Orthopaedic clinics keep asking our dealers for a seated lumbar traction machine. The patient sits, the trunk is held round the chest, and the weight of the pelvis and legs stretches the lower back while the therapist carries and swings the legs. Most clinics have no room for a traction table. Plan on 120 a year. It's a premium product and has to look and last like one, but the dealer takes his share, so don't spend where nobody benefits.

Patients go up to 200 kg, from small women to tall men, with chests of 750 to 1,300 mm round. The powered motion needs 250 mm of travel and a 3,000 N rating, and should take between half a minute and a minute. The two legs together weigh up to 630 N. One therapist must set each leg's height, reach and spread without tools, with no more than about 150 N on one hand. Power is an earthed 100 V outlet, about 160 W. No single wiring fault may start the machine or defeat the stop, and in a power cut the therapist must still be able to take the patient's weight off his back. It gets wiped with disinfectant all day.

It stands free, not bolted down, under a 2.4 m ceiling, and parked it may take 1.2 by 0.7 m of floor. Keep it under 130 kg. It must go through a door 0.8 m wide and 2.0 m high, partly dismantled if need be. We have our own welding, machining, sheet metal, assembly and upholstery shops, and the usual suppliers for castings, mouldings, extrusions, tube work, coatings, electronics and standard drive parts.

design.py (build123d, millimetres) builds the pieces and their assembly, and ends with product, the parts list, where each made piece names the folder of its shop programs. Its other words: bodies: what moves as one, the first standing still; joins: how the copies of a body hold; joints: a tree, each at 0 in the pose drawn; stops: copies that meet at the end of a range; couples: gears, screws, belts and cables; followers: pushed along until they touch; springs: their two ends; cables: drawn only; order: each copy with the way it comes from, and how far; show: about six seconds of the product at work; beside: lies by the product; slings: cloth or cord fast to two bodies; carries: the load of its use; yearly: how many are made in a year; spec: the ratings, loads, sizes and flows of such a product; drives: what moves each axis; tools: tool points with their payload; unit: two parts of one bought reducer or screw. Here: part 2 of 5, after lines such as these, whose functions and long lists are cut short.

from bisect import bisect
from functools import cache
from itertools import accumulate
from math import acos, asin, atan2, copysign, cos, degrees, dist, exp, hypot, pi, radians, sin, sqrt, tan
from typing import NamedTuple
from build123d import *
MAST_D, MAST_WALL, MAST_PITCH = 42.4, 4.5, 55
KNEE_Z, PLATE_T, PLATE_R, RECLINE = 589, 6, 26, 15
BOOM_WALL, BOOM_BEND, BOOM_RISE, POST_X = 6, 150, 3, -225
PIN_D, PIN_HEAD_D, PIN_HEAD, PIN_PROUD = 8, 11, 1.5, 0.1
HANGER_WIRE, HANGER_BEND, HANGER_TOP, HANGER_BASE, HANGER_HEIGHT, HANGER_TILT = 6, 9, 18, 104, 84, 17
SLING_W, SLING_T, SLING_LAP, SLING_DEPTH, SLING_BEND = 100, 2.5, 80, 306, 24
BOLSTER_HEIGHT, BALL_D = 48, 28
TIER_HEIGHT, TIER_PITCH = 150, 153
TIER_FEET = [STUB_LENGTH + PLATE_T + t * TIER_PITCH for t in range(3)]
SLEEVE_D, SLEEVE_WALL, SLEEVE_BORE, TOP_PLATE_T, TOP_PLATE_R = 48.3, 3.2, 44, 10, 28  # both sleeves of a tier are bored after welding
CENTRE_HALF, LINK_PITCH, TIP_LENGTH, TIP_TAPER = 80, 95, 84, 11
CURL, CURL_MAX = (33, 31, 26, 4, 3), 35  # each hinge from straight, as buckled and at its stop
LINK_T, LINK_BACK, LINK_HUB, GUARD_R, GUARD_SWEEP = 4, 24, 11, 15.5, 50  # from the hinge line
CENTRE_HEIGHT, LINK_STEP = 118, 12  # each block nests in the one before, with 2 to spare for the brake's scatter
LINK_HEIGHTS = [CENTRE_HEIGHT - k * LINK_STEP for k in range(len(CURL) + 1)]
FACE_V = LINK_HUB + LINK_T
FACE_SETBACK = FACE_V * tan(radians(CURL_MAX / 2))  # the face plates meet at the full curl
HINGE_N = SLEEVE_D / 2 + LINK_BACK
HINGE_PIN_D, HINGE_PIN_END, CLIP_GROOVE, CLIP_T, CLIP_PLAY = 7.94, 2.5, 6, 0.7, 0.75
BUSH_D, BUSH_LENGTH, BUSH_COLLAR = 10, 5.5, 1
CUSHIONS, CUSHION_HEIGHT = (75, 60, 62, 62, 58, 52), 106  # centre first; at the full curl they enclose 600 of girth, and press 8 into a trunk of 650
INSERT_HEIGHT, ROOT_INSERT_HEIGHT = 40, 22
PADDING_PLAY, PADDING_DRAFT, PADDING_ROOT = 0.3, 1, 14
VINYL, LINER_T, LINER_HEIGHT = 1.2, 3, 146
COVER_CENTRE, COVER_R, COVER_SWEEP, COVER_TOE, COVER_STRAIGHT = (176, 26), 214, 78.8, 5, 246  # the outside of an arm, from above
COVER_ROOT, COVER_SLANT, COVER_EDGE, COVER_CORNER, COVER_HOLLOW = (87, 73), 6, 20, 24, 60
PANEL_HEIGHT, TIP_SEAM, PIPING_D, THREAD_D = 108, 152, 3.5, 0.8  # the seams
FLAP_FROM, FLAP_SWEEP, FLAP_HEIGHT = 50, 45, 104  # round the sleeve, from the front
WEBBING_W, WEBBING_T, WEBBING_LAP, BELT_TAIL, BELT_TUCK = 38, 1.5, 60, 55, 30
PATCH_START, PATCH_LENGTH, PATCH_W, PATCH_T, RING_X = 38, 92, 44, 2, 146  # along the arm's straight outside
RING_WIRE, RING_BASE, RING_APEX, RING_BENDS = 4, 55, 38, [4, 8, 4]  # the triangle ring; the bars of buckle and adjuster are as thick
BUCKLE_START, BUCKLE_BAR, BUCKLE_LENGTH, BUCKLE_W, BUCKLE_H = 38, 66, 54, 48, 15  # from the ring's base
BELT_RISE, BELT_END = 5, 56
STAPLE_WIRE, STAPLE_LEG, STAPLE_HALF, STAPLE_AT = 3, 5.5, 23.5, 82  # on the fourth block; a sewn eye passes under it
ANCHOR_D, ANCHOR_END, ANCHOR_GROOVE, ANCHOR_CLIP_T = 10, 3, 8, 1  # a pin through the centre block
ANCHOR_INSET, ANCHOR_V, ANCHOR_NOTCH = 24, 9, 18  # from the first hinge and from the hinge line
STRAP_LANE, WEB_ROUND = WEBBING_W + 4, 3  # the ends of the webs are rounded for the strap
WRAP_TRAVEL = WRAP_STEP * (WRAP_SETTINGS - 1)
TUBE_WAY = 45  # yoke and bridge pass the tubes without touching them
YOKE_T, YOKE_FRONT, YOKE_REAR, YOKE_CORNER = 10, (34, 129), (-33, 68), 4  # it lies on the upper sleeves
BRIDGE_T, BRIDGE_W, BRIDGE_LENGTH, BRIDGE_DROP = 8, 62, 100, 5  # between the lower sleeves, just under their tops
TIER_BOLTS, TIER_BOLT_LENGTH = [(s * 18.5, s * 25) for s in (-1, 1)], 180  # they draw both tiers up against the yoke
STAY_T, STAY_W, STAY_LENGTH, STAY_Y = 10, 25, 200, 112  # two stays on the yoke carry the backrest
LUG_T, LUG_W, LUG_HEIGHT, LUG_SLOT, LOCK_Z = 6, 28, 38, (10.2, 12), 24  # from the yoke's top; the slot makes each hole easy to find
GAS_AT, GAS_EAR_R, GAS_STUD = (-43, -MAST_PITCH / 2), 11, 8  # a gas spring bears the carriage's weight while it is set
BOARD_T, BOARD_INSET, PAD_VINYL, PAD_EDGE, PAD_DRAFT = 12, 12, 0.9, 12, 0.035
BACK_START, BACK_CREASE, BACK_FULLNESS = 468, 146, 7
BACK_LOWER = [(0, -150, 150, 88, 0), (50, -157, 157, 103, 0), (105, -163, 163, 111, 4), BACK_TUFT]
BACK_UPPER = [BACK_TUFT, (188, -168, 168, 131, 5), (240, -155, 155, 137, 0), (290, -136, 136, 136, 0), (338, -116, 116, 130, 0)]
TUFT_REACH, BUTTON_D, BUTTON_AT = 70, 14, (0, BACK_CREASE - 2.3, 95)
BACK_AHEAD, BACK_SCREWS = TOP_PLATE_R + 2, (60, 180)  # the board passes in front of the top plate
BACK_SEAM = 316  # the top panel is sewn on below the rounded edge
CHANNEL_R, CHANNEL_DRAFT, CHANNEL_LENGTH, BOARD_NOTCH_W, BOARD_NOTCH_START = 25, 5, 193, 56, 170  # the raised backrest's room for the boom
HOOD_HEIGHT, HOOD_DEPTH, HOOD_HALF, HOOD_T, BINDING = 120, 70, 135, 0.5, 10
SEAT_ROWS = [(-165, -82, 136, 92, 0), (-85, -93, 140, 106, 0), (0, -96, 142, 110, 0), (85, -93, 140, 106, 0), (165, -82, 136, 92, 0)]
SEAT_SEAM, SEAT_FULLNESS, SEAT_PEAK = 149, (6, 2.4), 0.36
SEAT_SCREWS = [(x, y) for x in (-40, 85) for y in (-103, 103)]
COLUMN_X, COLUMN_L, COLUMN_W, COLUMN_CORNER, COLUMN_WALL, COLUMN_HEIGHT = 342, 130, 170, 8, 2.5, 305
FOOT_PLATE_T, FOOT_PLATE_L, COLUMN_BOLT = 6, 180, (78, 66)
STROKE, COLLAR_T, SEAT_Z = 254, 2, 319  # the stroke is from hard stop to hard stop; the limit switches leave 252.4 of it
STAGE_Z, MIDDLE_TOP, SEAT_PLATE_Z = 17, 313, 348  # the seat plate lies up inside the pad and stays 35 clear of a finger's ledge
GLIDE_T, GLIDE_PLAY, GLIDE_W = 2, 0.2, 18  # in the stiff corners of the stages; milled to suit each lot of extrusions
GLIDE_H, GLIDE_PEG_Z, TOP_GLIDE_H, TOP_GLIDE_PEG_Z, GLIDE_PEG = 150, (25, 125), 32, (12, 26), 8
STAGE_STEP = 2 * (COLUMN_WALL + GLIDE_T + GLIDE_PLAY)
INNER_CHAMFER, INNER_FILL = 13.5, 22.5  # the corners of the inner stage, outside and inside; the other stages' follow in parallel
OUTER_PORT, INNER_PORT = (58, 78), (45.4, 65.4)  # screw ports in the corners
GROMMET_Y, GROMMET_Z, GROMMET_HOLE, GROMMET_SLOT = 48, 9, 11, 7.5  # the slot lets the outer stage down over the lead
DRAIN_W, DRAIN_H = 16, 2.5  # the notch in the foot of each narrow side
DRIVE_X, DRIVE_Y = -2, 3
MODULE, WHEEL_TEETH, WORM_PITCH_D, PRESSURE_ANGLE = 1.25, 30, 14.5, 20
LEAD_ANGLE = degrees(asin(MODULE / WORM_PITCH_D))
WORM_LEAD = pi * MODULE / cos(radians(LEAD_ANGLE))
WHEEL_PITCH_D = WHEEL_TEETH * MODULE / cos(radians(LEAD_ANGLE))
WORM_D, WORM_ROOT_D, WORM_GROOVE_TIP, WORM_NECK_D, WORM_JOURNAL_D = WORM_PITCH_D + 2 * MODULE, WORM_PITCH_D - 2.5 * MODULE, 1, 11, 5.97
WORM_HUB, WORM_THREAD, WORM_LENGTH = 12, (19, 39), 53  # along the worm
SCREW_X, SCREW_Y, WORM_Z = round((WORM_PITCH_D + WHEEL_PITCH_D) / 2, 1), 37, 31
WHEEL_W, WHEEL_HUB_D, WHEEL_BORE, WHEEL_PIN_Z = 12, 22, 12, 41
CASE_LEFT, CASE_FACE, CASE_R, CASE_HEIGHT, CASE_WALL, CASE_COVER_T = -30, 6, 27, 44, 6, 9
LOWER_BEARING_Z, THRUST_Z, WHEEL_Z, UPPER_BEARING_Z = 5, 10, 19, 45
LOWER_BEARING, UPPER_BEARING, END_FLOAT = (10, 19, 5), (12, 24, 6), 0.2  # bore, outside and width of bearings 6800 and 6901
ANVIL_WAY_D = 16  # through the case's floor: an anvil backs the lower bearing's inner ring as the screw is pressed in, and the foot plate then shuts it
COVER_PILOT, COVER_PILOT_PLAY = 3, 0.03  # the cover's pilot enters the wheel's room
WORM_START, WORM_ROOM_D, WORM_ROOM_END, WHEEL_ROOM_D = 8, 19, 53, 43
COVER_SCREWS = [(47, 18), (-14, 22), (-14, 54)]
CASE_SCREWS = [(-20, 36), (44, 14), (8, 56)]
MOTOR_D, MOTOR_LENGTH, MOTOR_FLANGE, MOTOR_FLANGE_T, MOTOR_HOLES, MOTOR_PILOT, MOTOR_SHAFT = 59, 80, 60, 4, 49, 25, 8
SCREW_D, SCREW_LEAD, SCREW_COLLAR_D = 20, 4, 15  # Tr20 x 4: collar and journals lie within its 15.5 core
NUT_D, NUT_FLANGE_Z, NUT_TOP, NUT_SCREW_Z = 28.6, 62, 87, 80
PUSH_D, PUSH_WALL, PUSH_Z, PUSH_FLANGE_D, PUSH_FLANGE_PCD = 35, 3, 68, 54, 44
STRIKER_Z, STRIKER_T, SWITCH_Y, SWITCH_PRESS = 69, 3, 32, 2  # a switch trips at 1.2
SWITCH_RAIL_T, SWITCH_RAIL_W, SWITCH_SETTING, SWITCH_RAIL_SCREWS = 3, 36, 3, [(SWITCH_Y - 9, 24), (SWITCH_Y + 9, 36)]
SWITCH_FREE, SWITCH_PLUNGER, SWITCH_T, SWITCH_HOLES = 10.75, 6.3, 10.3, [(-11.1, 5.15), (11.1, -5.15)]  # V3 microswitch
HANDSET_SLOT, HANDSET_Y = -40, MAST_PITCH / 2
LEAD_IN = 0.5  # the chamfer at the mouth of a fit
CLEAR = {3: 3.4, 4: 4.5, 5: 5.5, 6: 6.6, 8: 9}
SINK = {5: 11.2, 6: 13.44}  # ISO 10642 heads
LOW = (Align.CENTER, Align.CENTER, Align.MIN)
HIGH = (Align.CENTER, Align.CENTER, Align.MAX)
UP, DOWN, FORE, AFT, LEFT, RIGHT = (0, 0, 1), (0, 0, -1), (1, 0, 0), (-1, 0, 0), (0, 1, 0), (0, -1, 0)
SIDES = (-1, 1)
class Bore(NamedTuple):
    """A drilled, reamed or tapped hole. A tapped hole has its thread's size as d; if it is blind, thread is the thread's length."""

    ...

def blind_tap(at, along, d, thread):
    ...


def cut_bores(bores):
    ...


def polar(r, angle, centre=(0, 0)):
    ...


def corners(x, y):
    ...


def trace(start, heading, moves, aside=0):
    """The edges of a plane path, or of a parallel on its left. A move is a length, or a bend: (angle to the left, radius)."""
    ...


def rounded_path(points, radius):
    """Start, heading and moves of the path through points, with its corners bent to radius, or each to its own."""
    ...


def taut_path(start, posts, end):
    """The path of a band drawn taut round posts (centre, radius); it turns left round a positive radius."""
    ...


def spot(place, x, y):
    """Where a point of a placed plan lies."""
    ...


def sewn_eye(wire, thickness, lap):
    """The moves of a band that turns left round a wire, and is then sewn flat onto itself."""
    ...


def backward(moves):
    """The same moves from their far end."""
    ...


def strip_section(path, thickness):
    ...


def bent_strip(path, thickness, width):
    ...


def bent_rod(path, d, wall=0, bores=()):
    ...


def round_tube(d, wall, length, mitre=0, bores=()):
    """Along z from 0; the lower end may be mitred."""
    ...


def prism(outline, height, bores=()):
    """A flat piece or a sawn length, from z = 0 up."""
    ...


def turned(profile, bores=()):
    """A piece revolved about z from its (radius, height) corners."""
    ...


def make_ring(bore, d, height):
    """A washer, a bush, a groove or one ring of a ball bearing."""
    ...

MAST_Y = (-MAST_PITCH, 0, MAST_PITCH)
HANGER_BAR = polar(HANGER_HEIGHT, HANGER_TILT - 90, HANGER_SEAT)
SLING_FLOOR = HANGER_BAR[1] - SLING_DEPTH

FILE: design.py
def sling_path():
    """One band, turned over each hanger's bar and sewn to itself on the outside."""
    eye = polar((HANGER_WIRE + SLING_T) / 2, 180 + HANGER_TILT, HANGER_BAR)
    turn = 90 + HANGER_TILT
    corner = eye[0] + (eye[1] - SLING_FLOOR) * tan(radians(HANGER_TILT))
    setback = SLING_BEND * tan(radians(turn / 2))
    half = [(turn, SLING_BEND), (eye[1] - SLING_FLOOR) / cos(radians(HANGER_TILT)) - setback, *backward(sewn_eye(HANGER_WIRE, SLING_T, SLING_LAP))[::-1]]
    end = trace((corner - setback, SLING_FLOOR), 0, half)[-1] @ 1
    return ((-end.X, end.Y), 90 - HANGER_TILT, [*reversed(half), 2 * (corner - setback), *half]), corner - setback


def make_sling():
    return bent_strip(sling_path()[0], SLING_T, SLING_W)


# ================================================================ wrap
# A block is drawn with x along the chain from its own hinge, y outward from the hinge line, and z along the hinge.
TIP = len(CURL)
LINK_BEND = LINK_T  # inside radius


def link_length(k):
    return 2 * CENTRE_HALF if k == 0 else TIP_LENGTH if k == TIP else LINK_PITCH


def web_plane(k):
    """The outside of a block's web; the tip's slopes in to a wedge."""
    taper = TIP_TAPER * (k == TIP)
    return Plane(((LINK_T + 0.3) * sin(radians(taper)), LINK_BACK, 0), x_dir=polar(1, -taper), z_dir=UP)


def link_flange(k):
    """The flat of a flange beyond its bend: a hub round each pin, and at the inner hinge the sector that guards the gap."""
    length, web = link_length(k), web_plane(k)
    first, last = (web.from_local_coords((u, -LINK_T - LINK_BEND)) for u in (0, length))
    with BuildSketch() as flange:
        Polygon((0, -LINK_HUB), (last.X, -LINK_HUB), (last.X, last.Y), (first.X, first.Y), align=None)
        with Locations(*[(u, 0) for u in (0, length)[: 1 if k == TIP else 2]]):
            Circle(LINK_HUB)
        if k:
            end = 90 + GUARD_SWEEP
            with BuildLine():
                CenterArc((0, 0), GUARD_R, 90, GUARD_SWEEP)
                Polyline(polar(GUARD_R, end), polar(LINK_HUB, end + degrees(acos(LINK_HUB / GUARD_R))), (0, 0), (0, GUARD_R))
            make_face()
    return flange.sketch


def link_bores(k):
    seats = [(0, BUSH_D if k else PIN_D)] + [(link_length(k), PIN_D)] * (k < TIP)
    anchors = [Bore((u, ANCHOR_V, s * CENTRE_HEIGHT / 2), (0, 0, -s), ANCHOR_D + 0.2, LINK_T) for u in (ANCHOR_INSET, 2 * CENTRE_HALF - ANCHOR_INSET) for s in SIDES]
    return [Bore((u, 0, s * LINK_HEIGHTS[k] / 2), (0, 0, -s), d, LINK_T, "ream") for u, d in seats for s in SIDES] + anchors * (k == 0)


def link_web_path(k):
    """The web with its two bends, seen along the chain."""
    r, half = LINK_BEND + LINK_T / 2, LINK_HEIGHTS[k] / 2 - LINK_T / 2
    return (-LINK_T - LINK_BEND, -half), 0, [(90, r), 2 * (half - r), (90, r)]


def link(k):
    web = web_plane(k)
    with BuildPart() as block:
        extrude(Plane(web.origin, x_dir=web.y_dir, z_dir=web.x_dir) * strip_section(link_web_path(k), LINK_T), link_length(k), dir=web.x_dir)
        for s in SIDES:
            extrude(Pos(0, 0, s * LINK_HEIGHTS[k] / 2) * link_flange(k), LINK_T, dir=(0, 0, -s))
        if k == 0:  # the strap's eye passes through a notch at each end of the web
            with Locations(*[(u, LINK_BACK, 0) for u in (0, link_length(k))]):
                Box(2 * ANCHOR_NOTCH, 3 * LINK_T, STRAP_LANE, mode=Mode.SUBTRACT)
        elif k < TIP:  # the strap slides over both ends of the web
            with BuildSketch():
                with Locations((LINK_PITCH / 2, LINK_BACK)):
                    Rectangle(LINK_PITCH + 2, 2 * WEB_ROUND)
                    RectangleRounded(LINK_PITCH, LINK_BACK, WEB_ROUND, align=(Align.CENTER, Align.MAX), mode=Mode.SUBTRACT)
            extrude(amount=LINK_HEIGHTS[k] / 2, both=True, mode=Mode.SUBTRACT)
        cut_bores(link_bores(k))
    return block.part


def face_span(k):
    return FACE_SETBACK, link_length(k) - FACE_SETBACK


def face_plate(k):
    """Closes a block on the patient's side."""
    start, end = face_span(k)
    with BuildSketch() as outline:
        with Locations(((start + end) / 2, 0)):
            Rectangle(end - start, LINK_HEIGHTS[k] - LINK_T)
    return prism(outline.sketch, LINK_T)


# The tip's face plate is curled round to the web, so that the belt bears on a round nose
NOSE_R = (FACE_V + web_plane(TIP).from_local_coords((TIP_LENGTH, 0)).Y) / 2
TIP_PLATE_W = LINK_HEIGHTS[TIP] - LINK_T
TIP_PLATE_PATH = ((FACE_SETBACK, LINK_T / 2 - FACE_V), 0, [TIP_LENGTH + 0.5 - FACE_SETBACK, (180, NOSE_R - LINK_T / 2)])


def clip_height(k):
    return LINK_HEIGHTS[k - 1] / 2 + CLIP_PLAY


def clip_pin(d, groove, clip, shoulder, beyond):
    """Its upper clip is put on first, and is then its head."""
    r, g, end = d / 2, groove / 2, shoulder + beyond
    half = [(r, shoulder), (g, shoulder), (g, shoulder + clip + 0.05), (r, shoulder + clip + 0.05), (r, end - 0.5), (r - 0.5, end), (0, end)]
    return turned([*[(x, -z) for x, z in reversed(half)], *half])


def hinge_pin_sizes(k):
    return HINGE_PIN_D, CLIP_GROOVE, CLIP_T, clip_height(k), HINGE_PIN_END


def hinge_pin(k):
    return clip_pin(*hinge_pin_sizes(k))


def cushion_section(k):
    """Bevelled so that neighbours just meet at the full curl."""
    (start, end), step = face_span(k), (CUSHIONS[k + 1] - CUSHIONS[k]) / 4 if 1 < k < TIP else 0
    near, far, bevel = CUSHIONS[k] + step, CUSHIONS[k] + 3 * step, tan(radians(CURL_MAX / 2))
    return [(start + bevel * near, -FACE_V - near), (end - bevel * far * (k < TIP), -FACE_V - far), (end, -FACE_V), (start, -FACE_V)]


INSERT_SECTION = [(14, 6), (14, LINK_BACK - LINK_T), (0, LINK_BACK - LINK_T), polar(19.5, 116), polar(19.5, 142), (-10, 6)]


def foam_strip(section, height):
    with BuildPart() as strip:
        with BuildSketch():
            Polygon(*section, align=None)
        extrude(amount=height / 2, both=True)
    return strip.part


def cushion(k):
    return foam_strip(cushion_section(k), CUSHION_HEIGHT)


def make_centre_block():
    return link(0)


def make_centre_face_plate():
    return face_plate(0)


def make_centre_cushion():
    return cushion(0)


def make_first_block():
    return link(1)


def make_first_face_plate():
    return face_plate(1)


def make_first_cushion():
    return cushion(1)


def make_first_hinge_pin():
    return hinge_pin(1)


def make_second_block():
    return link(2)


def make_second_face_plate():
    return face_plate(2)


def make_second_cushion():
    return cushion(2)


def make_second_hinge_pin():
    return hinge_pin(2)


def make_third_block():
    return link(3)


def make_third_face_plate():
    return face_plate(3)


def make_third_cushion():
    return cushion(3)


def make_third_hinge_pin():
    return hinge_pin(3)


def make_fourth_block():
    return link(4)


def make_fourth_face_plate():
    return face_plate(4)


def make_fourth_cushion():
    return cushion(4)


def make_fourth_hinge_pin():
    return hinge_pin(4)


def make_tip_block():
    return link(5)


def make_tip_face_plate():
    return bent_strip(TIP_PLATE_PATH, LINK_T, TIP_PLATE_W)


def make_tip_cushion():
    return cushion(5)


def make_tip_hinge_pin():
    return hinge_pin(5)


def make_gap_insert():
    return foam_strip(INSERT_SECTION, INSERT_HEIGHT)


def make_root_insert():
    """At the first hinge the strap runs between two inserts."""
    return foam_strip(INSERT_SECTION, ROOT_INSERT_HEIGHT)


def make_sleeve():
    return make_ring(SLEEVE_BORE, SLEEVE_D, TIER_PITCH)


ANCHOR_SIZES = (ANCHOR_D, ANCHOR_GROOVE, ANCHOR_CLIP_T, clip_height(1), ANCHOR_END)


def make_belt_anchor():
    """It drops through both flanges of the centre block and the strap's ready-sewn eye, 6 clear of the web; drawn out, it frees the strap. A pull of 500 N gives it 120 MPa."""
    return clip_pin(*ANCHOR_SIZES)


STAPLE_PATH = rounded_path([(0, -STAPLE_HALF), (STAPLE_LEG, -STAPLE_HALF), (STAPLE_LEG, STAPLE_HALF), (0, STAPLE_HALF)], 1.5 * STAPLE_WIRE)


def make_belt_staple():
    return bent_rod(STAPLE_PATH, STAPLE_WIRE)


# A tier is drawn from above, with x forward from the centre block's hinge line and y to the left.
HEADINGS = [90 - angle for angle in accumulate(CURL, initial=0)]
HINGES = list(accumulate(HEADINGS[1:-1], lambda at, heading: polar(LINK_PITCH, heading, at), initial=(0, CENTRE_HALF)))
BLOCKS = {k: Location(HINGES[k - 1], HEADINGS[k]) for k in range(1, TIP + 1)}
ANCHOR_AT = (-ANCHOR_V, CENTRE_HALF - ANCHOR_INSET)
OUTSIDE = Location(polar(COVER_R, 90 - COVER_TOE, COVER_CENTRE), -COVER_TOE)  # where the outside straightens: x along it, y off it
ROOT = Plane((*COVER_ROOT, 0), z_dir=polar(1, 90 - COVER_SLANT))


def inner_corners(depths):
    """The corners of a line that runs at a depth inside each block's hinge line."""
    return [polar(depth / cos(radians(CURL[k] / 2)), HEADINGS[k] - CURL[k] / 2 - 90, HINGES[k]) for k, depth in enumerate(depths)]


def cover_inside(gap):
    """The corners of the line that runs over an arm's cushions at a gap, from behind its root to its tip."""
    points = inner_corners([FACE_V + cushion + gap for cushion in CUSHIONS[1:]])
    return [polar(-30, HEADINGS[1], points[0]), *points[1:], polar(150, HEADINGS[-1], points[-1])]


def inside_from(y, gap):
    """The same line, begun at y."""
    first, *rest = cover_inside(gap)
    return [polar((y - first[1]) / sin(radians(HEADINGS[1])), HEADINGS[1], first), *rest]


def arm_plan(inset):
    inner = Wire(trace(*rounded_path(cover_inside(VINYL - inset), COVER_HOLLOW - VINYL + inset)))
    radius = COVER_R - inset
    with BuildSketch() as plan:
        with BuildLine():
            add(inner)
            CenterArc(COVER_CENTRE, radius, 90 - COVER_TOE, 90 + COVER_TOE)
            Polyline(spot(OUTSIDE, 0, -inset), spot(OUTSIDE, COVER_STRAIGHT + 60, -inset), inner @ 1)
            Line(polar(radius, 180, COVER_CENTRE), inner @ 0)
        make_face()
        with Locations(OUTSIDE * Pos(COVER_STRAIGHT - inset, 0)):
            Rectangle(200, 400, align=(Align.MIN, Align.CENTER), mode=Mode.SUBTRACT)
        fillet(plan.vertices().sort_by(Axis.X)[-2:], COVER_CORNER - inset)
    return plan.sketch


def soft_edges(edges):
    return [edge for edge in edges if max(v.Y for v in edge.vertices()) > COVER_ROOT[1]]


@cache
def arm_pad(inset):
    """The upholstered body of a left arm, or the room inside its vinyl."""
    with BuildPart() as pad:
        extrude(arm_plan(inset), TIER_HEIGHT / 2 - inset, both=True)
        fillet(soft_edges(pad.edges().filter_by(Plane.XY)), COVER_EDGE - inset)
    return pad.part


@cache
def padding_envelope():
    with BuildPart() as pad:
        extrude(arm_plan(VINYL), TIER_HEIGHT / 2 - VINYL, dir=UP)
        draft(pad.faces().filter_by(Plane.XY, reverse=True), Plane.XY, PADDING_DRAFT)
        fillet(soft_edges(pad.faces().sort_by(Axis.Z)[-1].edges()), COVER_EDGE - VINYL)
        split(bisect_by=Plane(ROOT.origin, z_dir=ROOT.z_dir - Vector(UP) * tan(radians(PADDING_DRAFT))))
    return pad.part


def padding_rooms():
    """The plan and the height of each thing that the padding lies over."""

    def plan(place, *points):
        return place * Face(Wire.make_polygon(points))

    def disc(place, r):
        return place * Face(Wire.make_circle(r))

    tip, root, far = BLOCKS[TIP], BLOCKS[1], 250
    rooms = [(plan(root, (-far, -far), (PADDING_ROOT, -far), (PADDING_ROOT, far), (-far, far)), clip_height(1) + HINGE_PIN_END)]
    rooms += [(plan(OUTSIDE, (-far, -far), (TIP_SEAM, -far), (TIP_SEAM, far), (-far, far)), STRAP_LANE / 2)]
    rooms += [(disc(BLOCKS[TIP - 1] * Pos(STAPLE_AT, LINK_BACK + STAPLE_LEG), 2 * STAPLE_LEG), STAPLE_HALF + STAPLE_WIRE / 2)]
    cushions = [spot(tip, face_span(TIP)[1], -far), spot(tip, face_span(TIP)[1], -FACE_V), *inner_corners([FACE_V] * TIP)[::-1], spot(root, 0, -far / 2)]
    rooms += [(plan(Location(), *cushions), CUSHION_HEIGHT / 2)]
    for k, block in BLOCKS.items():
        length = link_length(k)
        back = web_plane(k).from_local_coords((length, 0)).Y
        rooms += [(plan(block, (0, -FACE_V - 1), (length, -FACE_V - 1), (length, back), (0, LINK_BACK)), LINK_HEIGHTS[k] / 2)]
        rooms += [(disc(block, LINK_BACK + PADDING_PLAY), LINK_HEIGHTS[k - 1] / 2), (disc(block, HINGE_PIN_D), clip_height(k) + HINGE_PIN_END)] * (k > 1)
    return [*rooms, (disc(tip * Pos(TIP_LENGTH + 0.5, NOSE_R - FACE_V), NOSE_R + PADDING_PLAY), LINK_HEIGHTS[TIP] / 2)]


@cache
def make_left_padding():
    """Moulded foam that fills the cover over the steel, the pins and the cushions, behind the webs and round the tip.
    It is the upper half of a left arm and, turned over, the lower half of a right one; the strap runs between two halves."""
    with BuildPart() as padding:
        add(padding_envelope())
        for outline, height in padding_rooms():
            grown = outline.outer_wire().offset_2d(PADDING_PLAY + height * tan(radians(PADDING_DRAFT)), Kind.INTERSECTION)
            extrude(Face(grown), height, dir=UP, taper=PADDING_DRAFT, mode=Mode.SUBTRACT)
    return padding.part


def make_right_padding():
    with BuildPart() as padding:
        add(make_left_padding())
        mirror(about=Plane.XY, mode=Mode.REPLACE)
    return padding.part


# An arm's vinyl is sewn from an outer and an inner panel and two gussets. Turned over, each gusset is also the top of the other arm.
def arm_gusset(side):
    with BuildPart() as gusset:
        add(arm_pad(0))
        add(arm_pad(VINYL), mode=Mode.SUBTRACT)
        split(bisect_by=ROOT)
        split(bisect_by=Plane((0, 0, side * PANEL_HEIGHT / 2), z_dir=(0, 0, side)))
    return gusset.part


def make_left_gusset():
    return arm_gusset(-1)


def make_right_gusset():
    return arm_gusset(1)


def outside_path(off, straight):
    return polar(COVER_R + off, 90 - COVER_TOE + COVER_SWEEP, COVER_CENTRE), COVER_SWEEP - COVER_TOE, [(-COVER_SWEEP, COVER_R + off), straight]


OUTER_COVER_PATH = outside_path(-VINYL / 2, TIP_SEAM)
SLIT = (PATCH_START + PATCH_LENGTH - 1, RING_X + 1, WEBBING_W + 1)  # from, to and width; the strap comes out of it in front of the patch


def make_outer_cover():
    with BuildPart() as cover:
        add(bent_strip(OUTER_COVER_PATH, VINYL, PANEL_HEIGHT))
        with Locations(OUTSIDE * Pos((SLIT[0] + SLIT[1]) / 2, 0)):
            Box(SLIT[1] - SLIT[0], 4 * VINYL, SLIT[2], mode=Mode.SUBTRACT)
    return cover.part


def inner_cover_path():
    """From the seam near the tip, round the tip, and over the cushions to the root."""
    half = VINYL / 2
    *inside, _ = inside_from(COVER_ROOT[1] + half, half)
    run = (COVER_STRAIGHT - half - spot(OUTSIDE.inverse(), *inside[-1])[0]) / cos(radians(HEADINGS[-1] + COVER_TOE))
    points = [spot(OUTSIDE, TIP_SEAM, -half), spot(OUTSIDE, COVER_STRAIGHT - half, -half), polar(run, HEADINGS[-1], inside[-1]), *inside[::-1]]
    return rounded_path(points, [COVER_CORNER - half] * 2 + [COVER_HOLLOW - half] * (TIP - 1))


def make_inner_cover():
    return bent_strip(inner_cover_path(), VINYL, PANEL_HEIGHT)


# The centre cover lies a layer deeper, so that the arms' covers slide over it as they open
CENTRE_FRONT, CENTRE_REAR, CENTRE_TOP = FACE_V + CUSHIONS[0] + VINYL / 2, 0, TIER_HEIGHT / 2 - 2 * VINYL
CENTRE_COVER_PATH = rounded_path([(CENTRE_REAR, -CENTRE_TOP), (CENTRE_FRONT, -CENTRE_TOP), (CENTRE_FRONT, CENTRE_TOP), (CENTRE_REAR, CENTRE_TOP)], COVER_EDGE - VINYL)
CENTRE_PADDING_LENGTH = 2 * (CENTRE_HALF - HINGE_PIN_D)
CENTRE_PADDING_SECTION = [(CENTRE_REAR, CENTRE_HEIGHT / 2), (FACE_V, CENTRE_HEIGHT / 2), (FACE_V + 3, CUSHION_HEIGHT / 2), (CENTRE_FRONT - VINYL, CUSHION_HEIGHT / 2), (CENTRE_FRONT - 11, CENTRE_TOP - 3), (CENTRE_REAR, CENTRE_TOP - VINYL)]


def make_centre_padding():
    return foam_strip(CENTRE_PADDING_SECTION, CENTRE_PADDING_LENGTH)


def make_centre_cover():
    return bent_strip(CENTRE_COVER_PATH, VINYL, 2 * COVER_ROOT[1])


FLAP_R = (SLEEVE_D + VINYL) / 2
FLAP_PATH = (polar(FLAP_R, FLAP_FROM, (-HINGE_N, MAST_PITCH)), FLAP_FROM + 90, [(FLAP_SWEEP, FLAP_R), 3])


def make_root_flap():
    """Vinyl that lies on the sleeve, and shuts the gap behind the arm's cover."""
    return bent_strip(FLAP_PATH, VINYL, FLAP_HEIGHT)


def liner_path():
    """The grip liner follows the inside of the arm and turns out a little round its tip."""
    gap = VINYL + LINER_T / 2
    first, *middle, _ = inside_from(COVER_ROOT[1] + 3, gap)
    tip = min((e.arc_center for e in arm_plan(0).edges().filter_by(GeomType.CIRCLE) if abs(e.radius - COVER_CORNER) < 0.01), key=lambda at: at.Y).X
    centre = polar(COVER_CORNER + LINER_T / 2, HEADINGS[-1] + 90, middle[-1])
    start, heading, moves = rounded_path([first, *middle, polar((tip - centre[0]) / cos(radians(HEADINGS[-1])), HEADINGS[-1], middle[-1])], COVER_HOLLOW - gap)
    return start, heading, [*moves, (55, COVER_CORNER + LINER_T / 2), 3]


def make_liner():
    return bent_strip(liner_path(), LINER_T, LINER_HEIGHT)


# Patch, ring, adjuster and buckle are drawn on the arm's straight outside: x along it, y off it.
LOOP_R, LAYER = (RING_WIRE + WEBBING_T) / 2, 1.1 * WEBBING_T
RING_Y = LOOP_R + WEBBING_T / 2
TIP_CORNER = (COVER_STRAIGHT - COVER_CORNER, -COVER_CORNER)
BELT_EXIT = Location(polar(COVER_CORNER + WEBBING_T / 2, 90 - BELT_RISE, (TIP_CORNER[0] - RING_X, TIP_CORNER[1])), -BELT_RISE)  # where the belt leaves the tip, from the strap's eye


def make_patch():
    with BuildSketch() as outline:
        with Locations((PATCH_START + PATCH_LENGTH / 2, 0)):
            RectangleRounded(PATCH_LENGTH, PATCH_W, 1)
    return prism(outline.sketch, PATCH_T)


def strap_path():
    """One band carries the belt's pull to the steel: round the anchor, over the backs of the blocks and straight across the gaps between their rounded ends,
    under the staple, out through the cover and round the ring or adjuster. Each end is box-stitched onto the band over the lap."""
    near, guide = WEBBING_T / 2, BLOCKS[TIP - 1]
    far, staple = near + LAYER, spot(guide, STAPLE_AT, LINK_BACK + STAPLE_LEG)
    ends = [spot(BLOCKS[k], u, LINK_BACK - WEB_ROUND) for k in range(1, TIP) for u in (WEB_ROUND, LINK_PITCH - WEB_ROUND)][:-1]
    posts = [(ends[0], WEB_ROUND + far), (ANCHOR_AT, ANCHOR_D / 2 + near), *[(end, -WEB_ROUND - near) for end in ends]]
    posts += [(staple, STAPLE_LEG - near), (spot(OUTSIDE, RING_X, RING_Y), LOOP_R), (staple, far - STAPLE_LEG)]
    return taut_path(spot(BLOCKS[1], WEBBING_LAP, LINK_BACK + far), posts, spot(guide, STAPLE_AT - WEBBING_LAP, LINK_BACK + far))


def make_wrap_strap():
    return bent_strip(strap_path(), WEBBING_T, WEBBING_W)

def belt_path():
    """From its tail round the adjuster's bar on the right arm, round both tips and round the buckle's bar on the left arm.
    The free end comes back across the front and is tucked under the tail: pulled, it tightens the wrap; let out, it gives 450 more girth."""

    def right(place, x, y):
        x, y = spot(place, x, y)
        return x, -y

    run, r = OUTSIDE * Pos(RING_X, 0) * BELT_EXIT, COVER_CORNER + WEBBING_T / 2
    tips = [right(OUTSIDE, *TIP_CORNER), spot(OUTSIDE, *TIP_CORNER)]
    posts = [(right(run, -BELT_END, LOOP_R), -LOOP_R), *[(tip, r) for tip in tips], (spot(OUTSIDE, RING_X + BUCKLE_BAR, RING_Y), -LOOP_R), *[(tip, -r - LAYER) for tip in tips[::-1]]]
    return taut_path(right(run, BELT_TAIL - BELT_END, 2 * LOOP_R), posts, right(run, -BELT_TUCK, LAYER))


def make_belt():
    return bent_strip(belt_path(), WEBBING_T, WEBBING_W)


# ================================================================ carriage
BRIDGE_BORES = [Bore((*at, BRIDGE_T), DOWN, 8, BRIDGE_T, "tap") for at in TIER_BOLTS]


def make_bridge():
    with BuildSketch() as outline:
        Rectangle(BRIDGE_W, BRIDGE_LENGTH)
        Circle(TUBE_WAY / 2, mode=Mode.SUBTRACT)
        with Locations(*[(0, s * MAST_PITCH) for s in SIDES]):
            Circle(SLEEVE_D / 2 + 0.1, mode=Mode.SUBTRACT)
    return prism(outline.sketch, BRIDGE_T, BRIDGE_BORES)


YOKE_BORES = [*[Bore((*at, YOKE_T), DOWN, CLEAR[8], YOKE_T) for at in TIER_BOLTS], Bore((*GAS_AT, 0), UP, 6, YOKE_T, "tap")]


def make_yoke():
    (front, wing), (rear, back) = YOKE_FRONT, YOKE_REAR
    half = [(front, wing), (LUG_W / 2, wing), (rear, back)]
    end, left, right = HANDSET_SLOT - 13, HANDSET_Y + 22, GAS_AT[1] - GAS_EAR_R  # the ear for handset and gas spring
    with BuildSketch() as outline:
        Polygon(*half, (rear, left), (end, left), (end, right), (rear, right), *[(x, -y) for x, y in reversed(half)], align=None)
        fillet(outline.vertices(), YOKE_CORNER)
        with Locations(*[(0, y) for y in MAST_Y]):
            Circle(TUBE_WAY / 2, mode=Mode.SUBTRACT)
        with Locations((HANDSET_SLOT, HANDSET_Y)):  # the handset hangs in this slot
            SlotOverall(24, 9, rotation=90, mode=Mode.SUBTRACT)
    return prism(outline.sketch, YOKE_T, YOKE_BORES)


STAY_BORES = [Bore((-STAY_T / 2, 0, BACK_START + y - TIER_FEET[2] - YOKE_T), FORE, CLEAR[6], STAY_T) for y in BACK_SCREWS]


def make_back_stay():
    with BuildSketch() as section:
        Rectangle(STAY_T, STAY_W)
    return prism(section.sketch, STAY_LENGTH, STAY_BORES)


def make_lock_lug():
    """One stands beside each pole, so that the pin goes in from either side. The pin lies in both walls of the pole, and the lug hangs on it."""
    with BuildSketch() as outline:
        Rectangle(LUG_W, LUG_HEIGHT, align=(Align.CENTER, Align.MIN))
        fillet(outline.vertices().group_by(Axis.Y)[-1], YOKE_CORNER)
        with Locations((0, LOCK_Z)):
            SlotOverall(LUG_SLOT[1], LUG_SLOT[0], rotation=90, mode=Mode.SUBTRACT)
    return prism(outline.sketch, LUG_T)


# ================================================================ upholstery
def pad_section(station, low, high, height, dip, fullness, peak, inset, lean):
    """A pad across y at station: flat underneath, a superellipse of its own fullness on each side of the peak, with draft."""
    low, high, height, top = low + inset, high - inset, height - inset, low + (high - low) * peak
    fine = []
    for k in range(401):
        c, s = cos(k * pi / 400), abs(sin(k * pi / 400)) * (0 < k < 400)
        power, reach = (2 / fullness[1], high - top) if c > 0 else (2 / fullness[0], low - top)
        z = height * s**power
        across = (reach - copysign(PAD_DRAFT * z, reach)) * abs(c) ** power
        fine.append(Vector(top + across, station - lean * z, z * (1 - dip / height * exp(-((across / TUFT_REACH) ** 2)))))
    run = [0, *accumulate((b - a).length for a, b in zip(fine, fine[1:]))]
    spots = [(bisect(run, s := run[-1] * k / 20) - 1, s) for k in range(1, 20)]
    points = [fine[0], *(fine[i] + (fine[i + 1] - fine[i]) * ((s - run[i]) / (run[i + 1] - run[i])) for i, s in spots), fine[-1]]
    return Wire([Edge.make_spline(points, parameters=list(range(21))), Edge.make_line(fine[-1], fine[0])])


def pad_loft(rows, fullness, peak, inset, ends):
    """A lofted pad along y. ends: which of its two ends are outer faces, with a rounded edge."""
    last, sections = len(rows) - 1, []
    for k, (station, *sizes) in enumerate(rows):
        way = -1 if k == 0 and ends[0] else 1 if k == last and ends[1] else 0
        sections.append(pad_section(station - way * inset, *sizes, fullness, peak, inset, PAD_DRAFT * way))
    pad = Solid.make_loft(sections)
    rims = pad.edges().filter_by(lambda e: e.bounding_box().size.Z > 10).sort_by(Axis.Y)
    return pad.fillet(PAD_EDGE - inset, [rim for rim, outer in zip((rims[0], rims[-1]), ends) if outer])


@cache
def seat_pad(inset):
    return pad_loft(SEAT_ROWS, SEAT_FULLNESS, SEAT_PEAK, inset, (True, True))


@cache
def back_pad(inset):
    with BuildPart() as pad:
        add(pad_loft(BACK_LOWER, (BACK_FULLNESS,) * 2, 0.5, inset, (True, False)))
        add(pad_loft(BACK_UPPER, (BACK_FULLNESS,) * 2, 0.5, inset, (False, True)))
    return pad.part


BOOM_KINK = -POST_X / sin(radians(RECLINE)) - BACK_START - WRAP_TRAVEL  # where the boom turns upright, behind the fully raised backrest


def boom_channel(inset):
    r = CHANNEL_R + inset
    shoulder = polar(r, -CHANNEL_DRAFT)
    flank = [shoulder, polar(2 * r, 90 - CHANNEL_DRAFT, shoulder)]
    with BuildPart() as channel:
        with BuildSketch(Plane((0, BOOM_KINK, -BACK_AHEAD), x_dir=FORE, z_dir=(0, *polar(1, RECLINE)))):
            Circle(r)
            Polygon(*flank, *[(-x, y) for x, y in reversed(flank)], align=None)
        extrude(amount=CHANNEL_LENGTH)
    return channel.part


@cache
def channelled_back_pad(inset):
    with BuildPart() as pad:
        add(back_pad(inset))
        add(boom_channel(inset), mode=Mode.SUBTRACT)
    return pad.part


@cache
def bolster_pad(inset):
    half, reach = SLING_W / 2, sling_path()[1] + 5
    rows = [(-reach, -half + 4, half - 4, BOLSTER_HEIGHT - 8, 0), (0, -half, half, BOLSTER_HEIGHT, 0), (reach, -half + 4, half - 4, BOLSTER_HEIGHT - 8, 0)]
    return pad_loft(rows, (3, 3), 0.5, inset, (True, True))


@cache
def pad_cover(pad):
    with BuildPart() as cover:
        add(pad(0))
        add(pad(PAD_VINYL), mode=Mode.SUBTRACT)
    return cover.part


def pad_foam(pad, room):
    with BuildPart() as foam:
        add(pad(PAD_VINYL))
        add(room, mode=Mode.SUBTRACT)
    return foam.part


def board_room(rows, screws, recess=0):
    """The foam lies over its board and round the board's edge, with room for the tee nuts."""
    with BuildPart() as room:
        extrude(board_outline(rows, 0.5 + recess * tan(radians(2))), recess + BOARD_T, taper=2)
        with Locations(*[(x, y, recess + BOARD_T) for x, y in screws]):
            Cone(11, 10, 5, align=LOW)
    return room.part


def board_outline(rows, grow=0):
    inset, last = BOARD_INSET - grow, len(rows) - 1
    stations = [row[0] + inset * ((k == 0) - (k == last)) for k, row in enumerate(rows)]
    with BuildSketch() as outline:
        Polygon(*[(row[2] - inset, y) for row, y in zip(rows, stations)], *[(row[1] + inset, y) for row, y in zip(rows, stations)][::-1], align=None)
        fillet(outline.vertices(), 12 + grow)
    return outline.sketch


SEAT_RECESS = SEAT_PLATE_Z + PLATE_T - SEAT_Z
SEAT_BOARD_ROWS = [(y, rear, front - 16) for y, rear, front, *_ in SEAT_ROWS[::2]]
BACK_BOARD_ROWS = [BACK_LOWER[0], BACK_UPPER[1], BACK_UPPER[-1]]
BACK_NUTS = [(s * STAY_Y, y) for s in SIDES for y in BACK_SCREWS]
SEAT_BOARD_BORES = [Bore((*at, BOARD_T), DOWN, 8, BOARD_T) for at in SEAT_SCREWS]
BACK_BOARD_BORES = [Bore((*at, BOARD_T), DOWN, 8, BOARD_T) for at in BACK_NUTS]


def make_seat_board():
    return prism(board_outline(SEAT_BOARD_ROWS), BOARD_T, SEAT_BOARD_BORES)


def make_seat_foam():
    return pad_foam(seat_pad, board_room(SEAT_BOARD_ROWS, SEAT_SCREWS, SEAT_RECESS))


def seat_panel(low, high):
    """The seat's vinyl is sewn from a top and two ends."""
    with BuildPart() as panel:
        add(pad_cover(seat_pad))
        with Locations((0, (low + high) / 2, 0)):
            Box(400, high - low, 400, mode=Mode.INTERSECT)
    return panel.part


def make_seat_cover():
    return seat_panel(-SEAT_SEAM, SEAT_SEAM)


def make_seat_left_panel():
    return seat_panel(SEAT_SEAM, 2 * SEAT_SEAM)


def make_seat_right_panel():
    return seat_panel(-2 * SEAT_SEAM, -SEAT_SEAM)


def make_back_board():
    with BuildSketch() as outline:
        add(board_outline(BACK_BOARD_ROWS))
        with Locations((0, BOARD_NOTCH_START + CHANNEL_LENGTH / 2)):
            SlotOverall(CHANNEL_LENGTH, BOARD_NOTCH_W, rotation=90, mode=Mode.SUBTRACT)
    return prism(outline.sketch, BOARD_T, BACK_BOARD_BORES)


def make_back_foam():
    return pad_foam(channelled_back_pad, board_room(BACK_BOARD_ROWS, BACK_NUTS))


def back_panel(pad, side):
    """The backrest's vinyl is sewn from a front and a top, which lines the mouth of the boom's channel."""
    with BuildPart() as panel:
        add(pad_cover(pad))
        split(bisect_by=Plane((0, BACK_SEAM, 0), z_dir=(0, side, 0)))
    return panel.part


def make_back_cover():
    return back_panel(back_pad, -1)


def make_back_top_panel():
    return back_panel(channelled_back_pad, 1)


def make_bolster_foam():
    return bolster_pad(PAD_VINYL)


def make_bolster_cover():
    return pad_cover(bolster_pad)


# The clear hood stands off the back of the backrest, round the boom; its ends are turned in and glued to the board
HOOD_BEND, HOOD_FOLD, HOOD_FLAP, BINDING_T = 45, 2, 50, 3
HOOD_SIDE, HOOD_REAR = HOOD_DEPTH - HOOD_BEND - HOOD_FOLD, 2 * (HOOD_HALF - HOOD_BEND)
HOOD_PATH = ((HOOD_FLAP + HOOD_FOLD - HOOD_HALF, -HOOD_T / 2), 180, [HOOD_FLAP, (90, HOOD_FOLD), HOOD_SIDE, (90, HOOD_BEND), HOOD_REAR, (90, HOOD_BEND), HOOD_SIDE, (90, HOOD_FOLD), HOOD_FLAP])
BINDING_OUT = (HOOD_T + BINDING_T) / 2
BINDING_PATH = ((-HOOD_HALF - BINDING_OUT, -HOOD_T / 2 - HOOD_FOLD), -90, [HOOD_SIDE, (90, HOOD_BEND + BINDING_OUT), HOOD_REAR, (90, HOOD_BEND + BINDING_OUT), HOOD_SIDE])


def make_hood():
    return bent_strip(HOOD_PATH, HOOD_T, HOOD_HEIGHT)


def make_hood_binding():
    return bent_strip(BINDING_PATH, BINDING_T, BINDING)


# ================================================================ seat column
def octagon(length, width, cut):
    x, y = length / 2, width / 2
    return [(x, y - cut), (x - cut, y), (cut - x, y), (-x, y - cut), (-x, cut - y), (cut - x, -y), (x - cut, -y), (x, cut - y)]


def stage_size(stage):
    return COLUMN_L - stage * STAGE_STEP, COLUMN_W - stage * STAGE_STEP


def stage_cuts(stage):
    """How much is cut off a stage's corners, outside and inside."""
    chamfer = INNER_CHAMFER + (2 - sqrt(2)) * (2 - stage) * STAGE_STEP / 2
    return chamfer, INNER_FILL if stage == 2 else chamfer - (2 - sqrt(2)) * COLUMN_WALL


def stage_section(stage):
    """Stage 0 is the outer, 1 the middle and 2 the inner."""
    (length, width), (chamfer, fill) = stage_size(stage), stage_cuts(stage)
    with BuildSketch() as section:
        if stage:
            Polygon(*octagon(length, width, chamfer), align=None)
        else:
            RectangleRounded(length, width, COLUMN_CORNER)
        Polygon(*octagon(length - 2 * COLUMN_WALL, width - 2 * COLUMN_WALL, fill), align=None, mode=Mode.SUBTRACT)
    return section.sketch


def glide_seats(stage, z, upper):
    """Long glides stand outside a stage's corners from z up; top ones hang inside them from z down."""
    way = -1 if upper else 1
    half_l, half_w = ((size - stage_cuts(stage)[upper]) / 2 - COLUMN_WALL * upper for size in stage_size(stage))
    return [Plane((x * half_l, y * half_w, z), x_dir=(-y, x, 0), z_dir=(way * x, way * y, 0)) for x, y in corners(1, 1)]


def peg_bores(seats, heights, wall, upper):
    """Drilled from outside."""
    return [Bore(tuple(seat.from_local_coords((0, z, -wall * upper)) - Vector(0, 0, STAGE_Z)), tuple(seat.z_dir * (1 if upper else -1)), GLIDE_PEG, wall) for seat in seats for z in heights]


# The middle stage stands on its foot glides; the inner stage's glides lift it by its top ones, and push it down by the foot glides' long pegs
# At the full stroke each long glide is still wholly inside the next stage. 1960 N sitting 100 off centre gives 1400 N at a corner, which the two walls take in their own planes
# The top glides' pegs end flush in the middle stage's corners, and show there as dots when it rises
INNER_GLIDE_Z = GLIDE_PEG_Z[0] + GLIDE_PEG / 2 + 1
FOOT_GLIDES, TOP_GLIDES, INNER_GLIDES = glide_seats(1, 0, False), glide_seats(1, MIDDLE_TOP, True), glide_seats(2, INNER_GLIDE_Z, False)
MIDDLE_HEIGHT, INNER_HEIGHT = MIDDLE_TOP - STAGE_Z, SEAT_PLATE_Z - STAGE_Z
MIDDLE_STROKE = STROKE - (MIDDLE_TOP - TOP_GLIDE_H - GLIDE_H - INNER_GLIDE_Z)
OUTER_BORES = [blind_tap((x, y, z), way, 6, 14) for z, way in ((0, UP), (COLUMN_HEIGHT, DOWN)) for x, y in corners(*OUTER_PORT)]
MIDDLE_BORES = peg_bores(FOOT_GLIDES, GLIDE_PEG_Z, COLUMN_WALL, False) + peg_bores(TOP_GLIDES, TOP_GLIDE_PEG_Z, COLUMN_WALL, True)
INNER_BORES = [blind_tap((x, y, INNER_HEIGHT), DOWN, 6, 16) for x, y in corners(*INNER_PORT)]
INNER_BORES += peg_bores(INNER_GLIDES, GLIDE_PEG_Z, (INNER_FILL - INNER_CHAMFER + 2 * COLUMN_WALL) / sqrt(2), False)


def lead_keyhole():
    with BuildSketch(Plane.YZ.offset(-COLUMN_L / 2)) as keyhole:
        with Locations((GROMMET_Y, GROMMET_Z)):
            Circle(GROMMET_HOLE / 2)
            Rectangle(GROMMET_SLOT, 2 * GROMMET_Z, align=(Align.CENTER, Align.MAX))
    return keyhole.sketch


def column_drain():
    with BuildSketch(Plane.XZ) as drain:
        RectangleRounded(DRAIN_W, 2 * DRAIN_H + 10, DRAIN_H, align=(Align.CENTER, Align.MAX))
    return Pos(0, 0, DRAIN_H) * drain.sketch


def make_outer_column():
    with BuildPart() as column:
        add(prism(stage_section(0), COLUMN_HEIGHT, OUTER_BORES))
        extrude(lead_keyhole(), COLUMN_WALL, mode=Mode.SUBTRACT)
        extrude(column_drain(), COLUMN_W / 2, both=True, mode=Mode.SUBTRACT)
    return column.part


def make_middle_column():
    return prism(stage_section(1), MIDDLE_HEIGHT, MIDDLE_BORES)


def make_inner_column():
    return prism(stage_section(2), INNER_HEIGHT, INNER_BORES)


SHORT_PEG, LONG_PEG = COLUMN_WALL - 0.1, COLUMN_WALL + GLIDE_T - 0.3


def glide(length, heights, pegs=(SHORT_PEG, SHORT_PEG)):
    with BuildPart() as pad:
        with BuildSketch():
            RectangleRounded(GLIDE_W, length, 3, align=(Align.CENTER, Align.MIN))
        extrude(amount=GLIDE_T)
        for z, peg in zip(heights, pegs):
            with Locations((0, z)):
                Cylinder(GLIDE_PEG / 2 - 0.03, peg, align=HIGH)
    return pad.part


def make_glide():
    return glide(GLIDE_H, GLIDE_PEG_Z)


def make_foot_glide():
    return glide(GLIDE_H, GLIDE_PEG_Z, (LONG_PEG, SHORT_PEG))


def make_top_glide():
    return glide(TOP_GLIDE_H, TOP_GLIDE_PEG_Z)


def make_column_collar():
    with BuildSketch() as outline:
        RectangleRounded(COLUMN_L + 2, COLUMN_W + 2, COLUMN_CORNER + 1)
        Polygon(*octagon(*(size + 2 for size in stage_size(1)), stage_cuts(1)[0] + 0.6), align=None, mode=Mode.SUBTRACT)
        with Locations(*corners(*OUTER_PORT)):
            Circle(CLEAR[6] / 2, mode=Mode.SUBTRACT)
    return prism(outline.sketch, COLLAR_T)


def sunk(at, way, d, depth):
    return Bore(at, way, CLEAR[d], depth, sink=SINK[d])


FOOT_PLATE_BORES = [sunk((x, y, 0), UP, 6, FOOT_PLATE_T) for x, y in corners(*OUTER_PORT)] + [sunk((DRIVE_X + x, DRIVE_Y + y, 0), UP, 5, FOOT_PLATE_T) for x, y in CASE_SCREWS]


def make_foot_plate():
    with BuildSketch() as outline:
        RectangleRounded(FOOT_PLATE_L, COLUMN_W + 4, 8)
        with Locations(*corners(*COLUMN_BOLT)):
            Circle(CLEAR[8] / 2, mode=Mode.SUBTRACT)
    return prism(outline.sketch, FOOT_PLATE_T, FOOT_PLATE_BORES)


PUSH_SCREWS = [polar(PUSH_FLANGE_PCD / 2, angle) for angle in (-60, 60, 180)]
SEAT_PLATE_BORES = [sunk((x, y, PLATE_T), DOWN, 6, PLATE_T) for x, y in corners(*INNER_PORT)] + [sunk((DRIVE_X + SCREW_X + x, DRIVE_Y + SCREW_Y + y, PLATE_T), DOWN, 5, PLATE_T) for x, y in PUSH_SCREWS]


def make_seat_plate():
    rear, front, half = -COLUMN_L / 2, SEAT_SCREWS[-1][0] + 15, SEAT_SCREWS[-1][1] + 15
    with BuildSketch() as outline:
        with Locations(((rear + front) / 2, 0)):
            RectangleRounded(front - rear, 2 * half, 12)
        with Locations(*SEAT_SCREWS):
            Circle(CLEAR[6] / 2, mode=Mode.SUBTRACT)
    return prism(outline.sketch, PLATE_T, SEAT_PLATE_BORES)


CASE_RIGHT, CASE_END, CASE_FLANGE_TOP = SCREW_X + CASE_R, SCREW_Y + CASE_R, WORM_Z + MOTOR_FLANGE / 2
MOTOR_SCREWS = [(x, WORM_Z + z) for x, z in corners(MOTOR_HOLES / 2, MOTOR_HOLES / 2)]
CASE_SEATS = [  # the wheel's room, the seats of bearings 51101 and 6800, and the anvil's way, which also clears the inner ring
    Bore((SCREW_X, SCREW_Y, CASE_HEIGHT), DOWN, WHEEL_ROOM_D, CASE_HEIGHT - WHEEL_Z, "bore", sink=WHEEL_ROOM_D + 2 * LEAD_IN),
    Bore((SCREW_X, SCREW_Y, WHEEL_Z), DOWN, 27, WHEEL_Z - THRUST_Z),
    Bore((SCREW_X, SCREW_Y, THRUST_Z), DOWN, LOWER_BEARING[1], THRUST_Z - LOWER_BEARING_Z, "bore", sink=LOWER_BEARING[1] + LEAD_IN),
    Bore((SCREW_X, SCREW_Y, LOWER_BEARING_Z), DOWN, ANVIL_WAY_D, LOWER_BEARING_Z),
]
CASE_TOP_BORES = [blind_tap((x, y, CASE_HEIGHT), DOWN, 4, 9) for x, y in COVER_SCREWS]
CASE_FACE_BORES = [blind_tap((x, CASE_FACE, z), LEFT, 4, 8) if z < CASE_HEIGHT else Bore((x, CASE_FACE, z), LEFT, 4, CASE_WALL, "tap") for x, z in MOTOR_SCREWS]
CASE_WORM_BORES = [Bore((0, CASE_FACE, WORM_Z), LEFT, WORM_ROOM_D, WORM_ROOM_END - CASE_FACE), Bore((0, CASE_FACE, WORM_Z), LEFT, 10, CASE_END - CASE_FACE, "ream"), Bore((0, CASE_FACE, WORM_Z), LEFT, MOTOR_PILOT, 2.5, "bore", sink=MOTOR_PILOT + 2 * LEAD_IN)]
CASE_JIG_BORES = [blind_tap((x, y, 0), UP, 5, 12) for x, y in CASE_SCREWS] + [blind_tap((CASE_LEFT, y, z), FORE, 4, 9) for y, z in SWITCH_RAIL_SCREWS]


def case_outline(left, near):
    with BuildSketch() as outline:
        Polygon((left, near), (CASE_RIGHT, near), (CASE_RIGHT, CASE_END), (left, CASE_END), align=None)
        fillet(outline.vertices().group_by(Axis.X)[-1].sort_by(Axis.Y)[-1], CASE_R)
    return outline.sketch


def make_gear_case():
    with BuildPart() as case:
        extrude(case_outline(CASE_LEFT, CASE_FACE), CASE_FLANGE_TOP)
        with Locations((0, CASE_FACE + CASE_WALL, CASE_HEIGHT)):  # the motor's wall is left standing
            Box(200, 100, 50, align=(Align.CENTER, Align.MIN, Align.MIN), mode=Mode.SUBTRACT)
        cut_bores(CASE_SEATS + CASE_TOP_BORES + CASE_FACE_BORES + CASE_WORM_BORES + CASE_JIG_BORES)
    return case.part


CASE_COVER_BORES = [Bore((x, y, 0), UP, CLEAR[4], CASE_COVER_T) for x, y in COVER_SCREWS]
CASE_COVER_SEATS = [  # the seat of bearing 6901, and the way for the screw
    Bore((SCREW_X, SCREW_Y, -COVER_PILOT), UP, UPPER_BEARING[1], COVER_PILOT + UPPER_BEARING_Z + UPPER_BEARING[2] + END_FLOAT - CASE_HEIGHT, "bore", sink=UPPER_BEARING[1] + 2 * LEAD_IN),
    Bore((SCREW_X, SCREW_Y, -COVER_PILOT), UP, SCREW_D + 1, COVER_PILOT + CASE_COVER_T),
]
COVER_PILOT_R = (WHEEL_ROOM_D - COVER_PILOT_PLAY) / 2
CASE_COVER_LEFT, CASE_COVER_NEAR = -19, CASE_FACE + CASE_WALL + 0.2


def gear_cover_outline():
    with BuildSketch() as outline:
        add(case_outline(CASE_COVER_LEFT, CASE_COVER_NEAR))
        with Locations((CASE_COVER_LEFT - 6, SWITCH_Y + SWITCH_HOLES[1][0])):  # room for a screw head of the lower switch
            Circle(9, mode=Mode.SUBTRACT)
    return outline.sketch


def make_gear_cover():
    with BuildPart() as cover:
        extrude(gear_cover_outline(), CASE_COVER_T, dir=UP)
        with Locations((SCREW_X, SCREW_Y)):
            Cylinder(COVER_PILOT_R, COVER_PILOT, align=HIGH)
        cut_bores(CASE_COVER_BORES + CASE_COVER_SEATS)
    return cover.part


# Worm and wheel are bought as a matched set, and the case is packed with grease. With line contact 3000 N on the seat gives about 300 MPa on the bronze
# The motor's shaft bottoms in the bore and takes the worm's 280 N of thrust; the set screw only turns it
WORM_BORES = [Bore((0, 0, 0), UP, MOTOR_SHAFT, WORM_HUB, "ream"), Bore((-WORM_D / 2, 0, WORM_HUB / 2), FORE, 4, WORM_D / 2, "tap")]
WORM_SHOULDER = WORM_ROOM_END - WORM_START - 1


def worm_profile():
    r, neck, journal, (start, end) = WORM_D / 2, WORM_NECK_D / 2, WORM_JOURNAL_D / 2, WORM_THREAD
    return [(0, 0), (r, 0), (r, WORM_HUB), (neck, WORM_HUB), (neck, start), (r, start), (r, end), (neck, end), (neck, WORM_SHOULDER), (journal, WORM_SHOULDER), (journal, WORM_LENGTH - 0.5), (journal - 0.5, WORM_LENGTH), (0, WORM_LENGTH)]


def make_worm():
    """Single start, right hand; a groove's middle lies on +x where the wheel's axis passes."""
    root, tip = WORM_ROOT_D / 2, WORM_D / 2 + 0.3
    mouth = WORM_GROOVE_TIP / 2 + (tip - root) * tan(radians(PRESSURE_ANGLE))
    with BuildPart() as groove:
        with BuildSketch(Plane.XZ):
            Polygon((root, -WORM_GROOVE_TIP / 2), (tip, -mouth), (tip, mouth), (root, WORM_GROOVE_TIP / 2), align=None)
        sweep(path=Edge.make_helix(WORM_LEAD, WORM_LEAD, WORM_PITCH_D / 2), is_frenet=True)
    with BuildPart() as thread:
        with Locations((0, 0, WORM_THREAD[0])):
            Cylinder(WORM_D / 2, WORM_THREAD[1] - WORM_THREAD[0], align=LOW, rotation=(0, 0, 90))
        for turn in range(-3, 3):
            add(Pos(0, 0, SCREW_Y - WORM_START + turn * WORM_LEAD) * groove.part, mode=Mode.SUBTRACT)
    with BuildPart() as worm:
        add(turned([corner for corner in worm_profile() if corner[1] not in WORM_THREAD], WORM_BORES))
        add(thread.part)
    return worm.part


WHEEL_LENGTH, WHEEL_MID = UPPER_BEARING_Z - WHEEL_Z, WORM_Z - WHEEL_Z
WHEEL_BORES = [Bore((0, 0, 0), UP, WHEEL_BORE, WHEEL_LENGTH, "ream"), Bore((-WHEEL_HUB_D / 2, 0, WHEEL_PIN_Z - WHEEL_Z), FORE, 4, WHEEL_HUB_D, "ream")]


def wheel_profile(rim):
    hub, low, high = WHEEL_HUB_D / 2, WHEEL_MID - WHEEL_W / 2, WHEEL_MID + WHEEL_W / 2
    return [(0, 0), (hub, 0), (hub, low), (rim, low), (rim, high), (hub, high), (hub, WHEEL_LENGTH - 0.5), (SCREW_COLLAR_D / 2, WHEEL_LENGTH - 0.5), (SCREW_COLLAR_D / 2, WHEEL_LENGTH), (0, WHEEL_LENGTH)]


def make_worm_wheel():
    """The rim is throated, and a tooth points along +x at mid width. The flanks wrap round the worm; they are drawn as helical involutes."""
    pitch = WHEEL_PITCH_D / 2
    pressure = atan2(tan(radians(PRESSURE_ANGLE)), cos(radians(LEAD_ANGLE)))
    base, root, tip = pitch * cos(pressure), pitch - 1.25 * MODULE, pitch + 1.4 * MODULE
    twist = degrees(WHEEL_W * tan(radians(LEAD_ANGLE)) / pitch)

    def half_tooth(r):
        roll = acos(min(base / r, 1))
        return degrees(pi / 2 / WHEEL_TEETH + tan(pressure) - pressure - tan(roll) + roll)

    radii, edges = [root, base + 0.3, pitch, (pitch + tip) / 2, tip], []
    for k in range(WHEEL_TEETH):
        middle = 360 * k / WHEEL_TEETH - twist / 2
        rise, fall = ([Vector(*polar(r, middle + s * half_tooth(r))) for r in radii] for s in SIDES)
        following = polar(root, middle + 360 / WHEEL_TEETH - half_tooth(root))
        edges += [Edge.make_spline(rise), Edge.make_line(rise[-1], fall[-1]), Edge.make_spline(fall), Edge.make_line(fall[0], following)]
    with BuildPart() as wheel:
        add(Pos(0, 0, WHEEL_MID - WHEEL_W / 2) * Solid.extrude_linear_with_rotation(Face(Wire(edges)), (0, 0, 0), (0, 0, WHEEL_W), twist))
        with Locations((0, 0, WHEEL_MID)):
            Torus(SCREW_X, SCREW_X - pitch - MODULE, mode=Mode.SUBTRACT)
        add(turned(wheel_profile(root - 1)))
        cut_bores(WHEEL_BORES)
    return wheel.part


PUSH_LENGTH = SEAT_PLATE_Z - PLATE_T - PUSH_Z
PUSH_TUBE_BORES = [Bore((0, s * PUSH_D / 2, NUT_SCREW_Z - PUSH_Z), (0, -s, 0), CLEAR[4], PUSH_WALL + 1) for s in SIDES]
PUSH_FLANGE_BORES = [Bore((x, y, PLATE_T), DOWN, 5, PLATE_T, "tap") for x, y in PUSH_SCREWS]


def make_push_tube():
    return round_tube(PUSH_D, PUSH_WALL, PUSH_LENGTH, bores=PUSH_TUBE_BORES)


def make_push_flange():
    with BuildSketch() as outline:
        Circle(PUSH_FLANGE_D / 2)
        Circle(PUSH_D / 2 - PUSH_WALL, mode=Mode.SUBTRACT)
    return prism(outline.sketch, PLATE_T, PUSH_FLANGE_BORES)
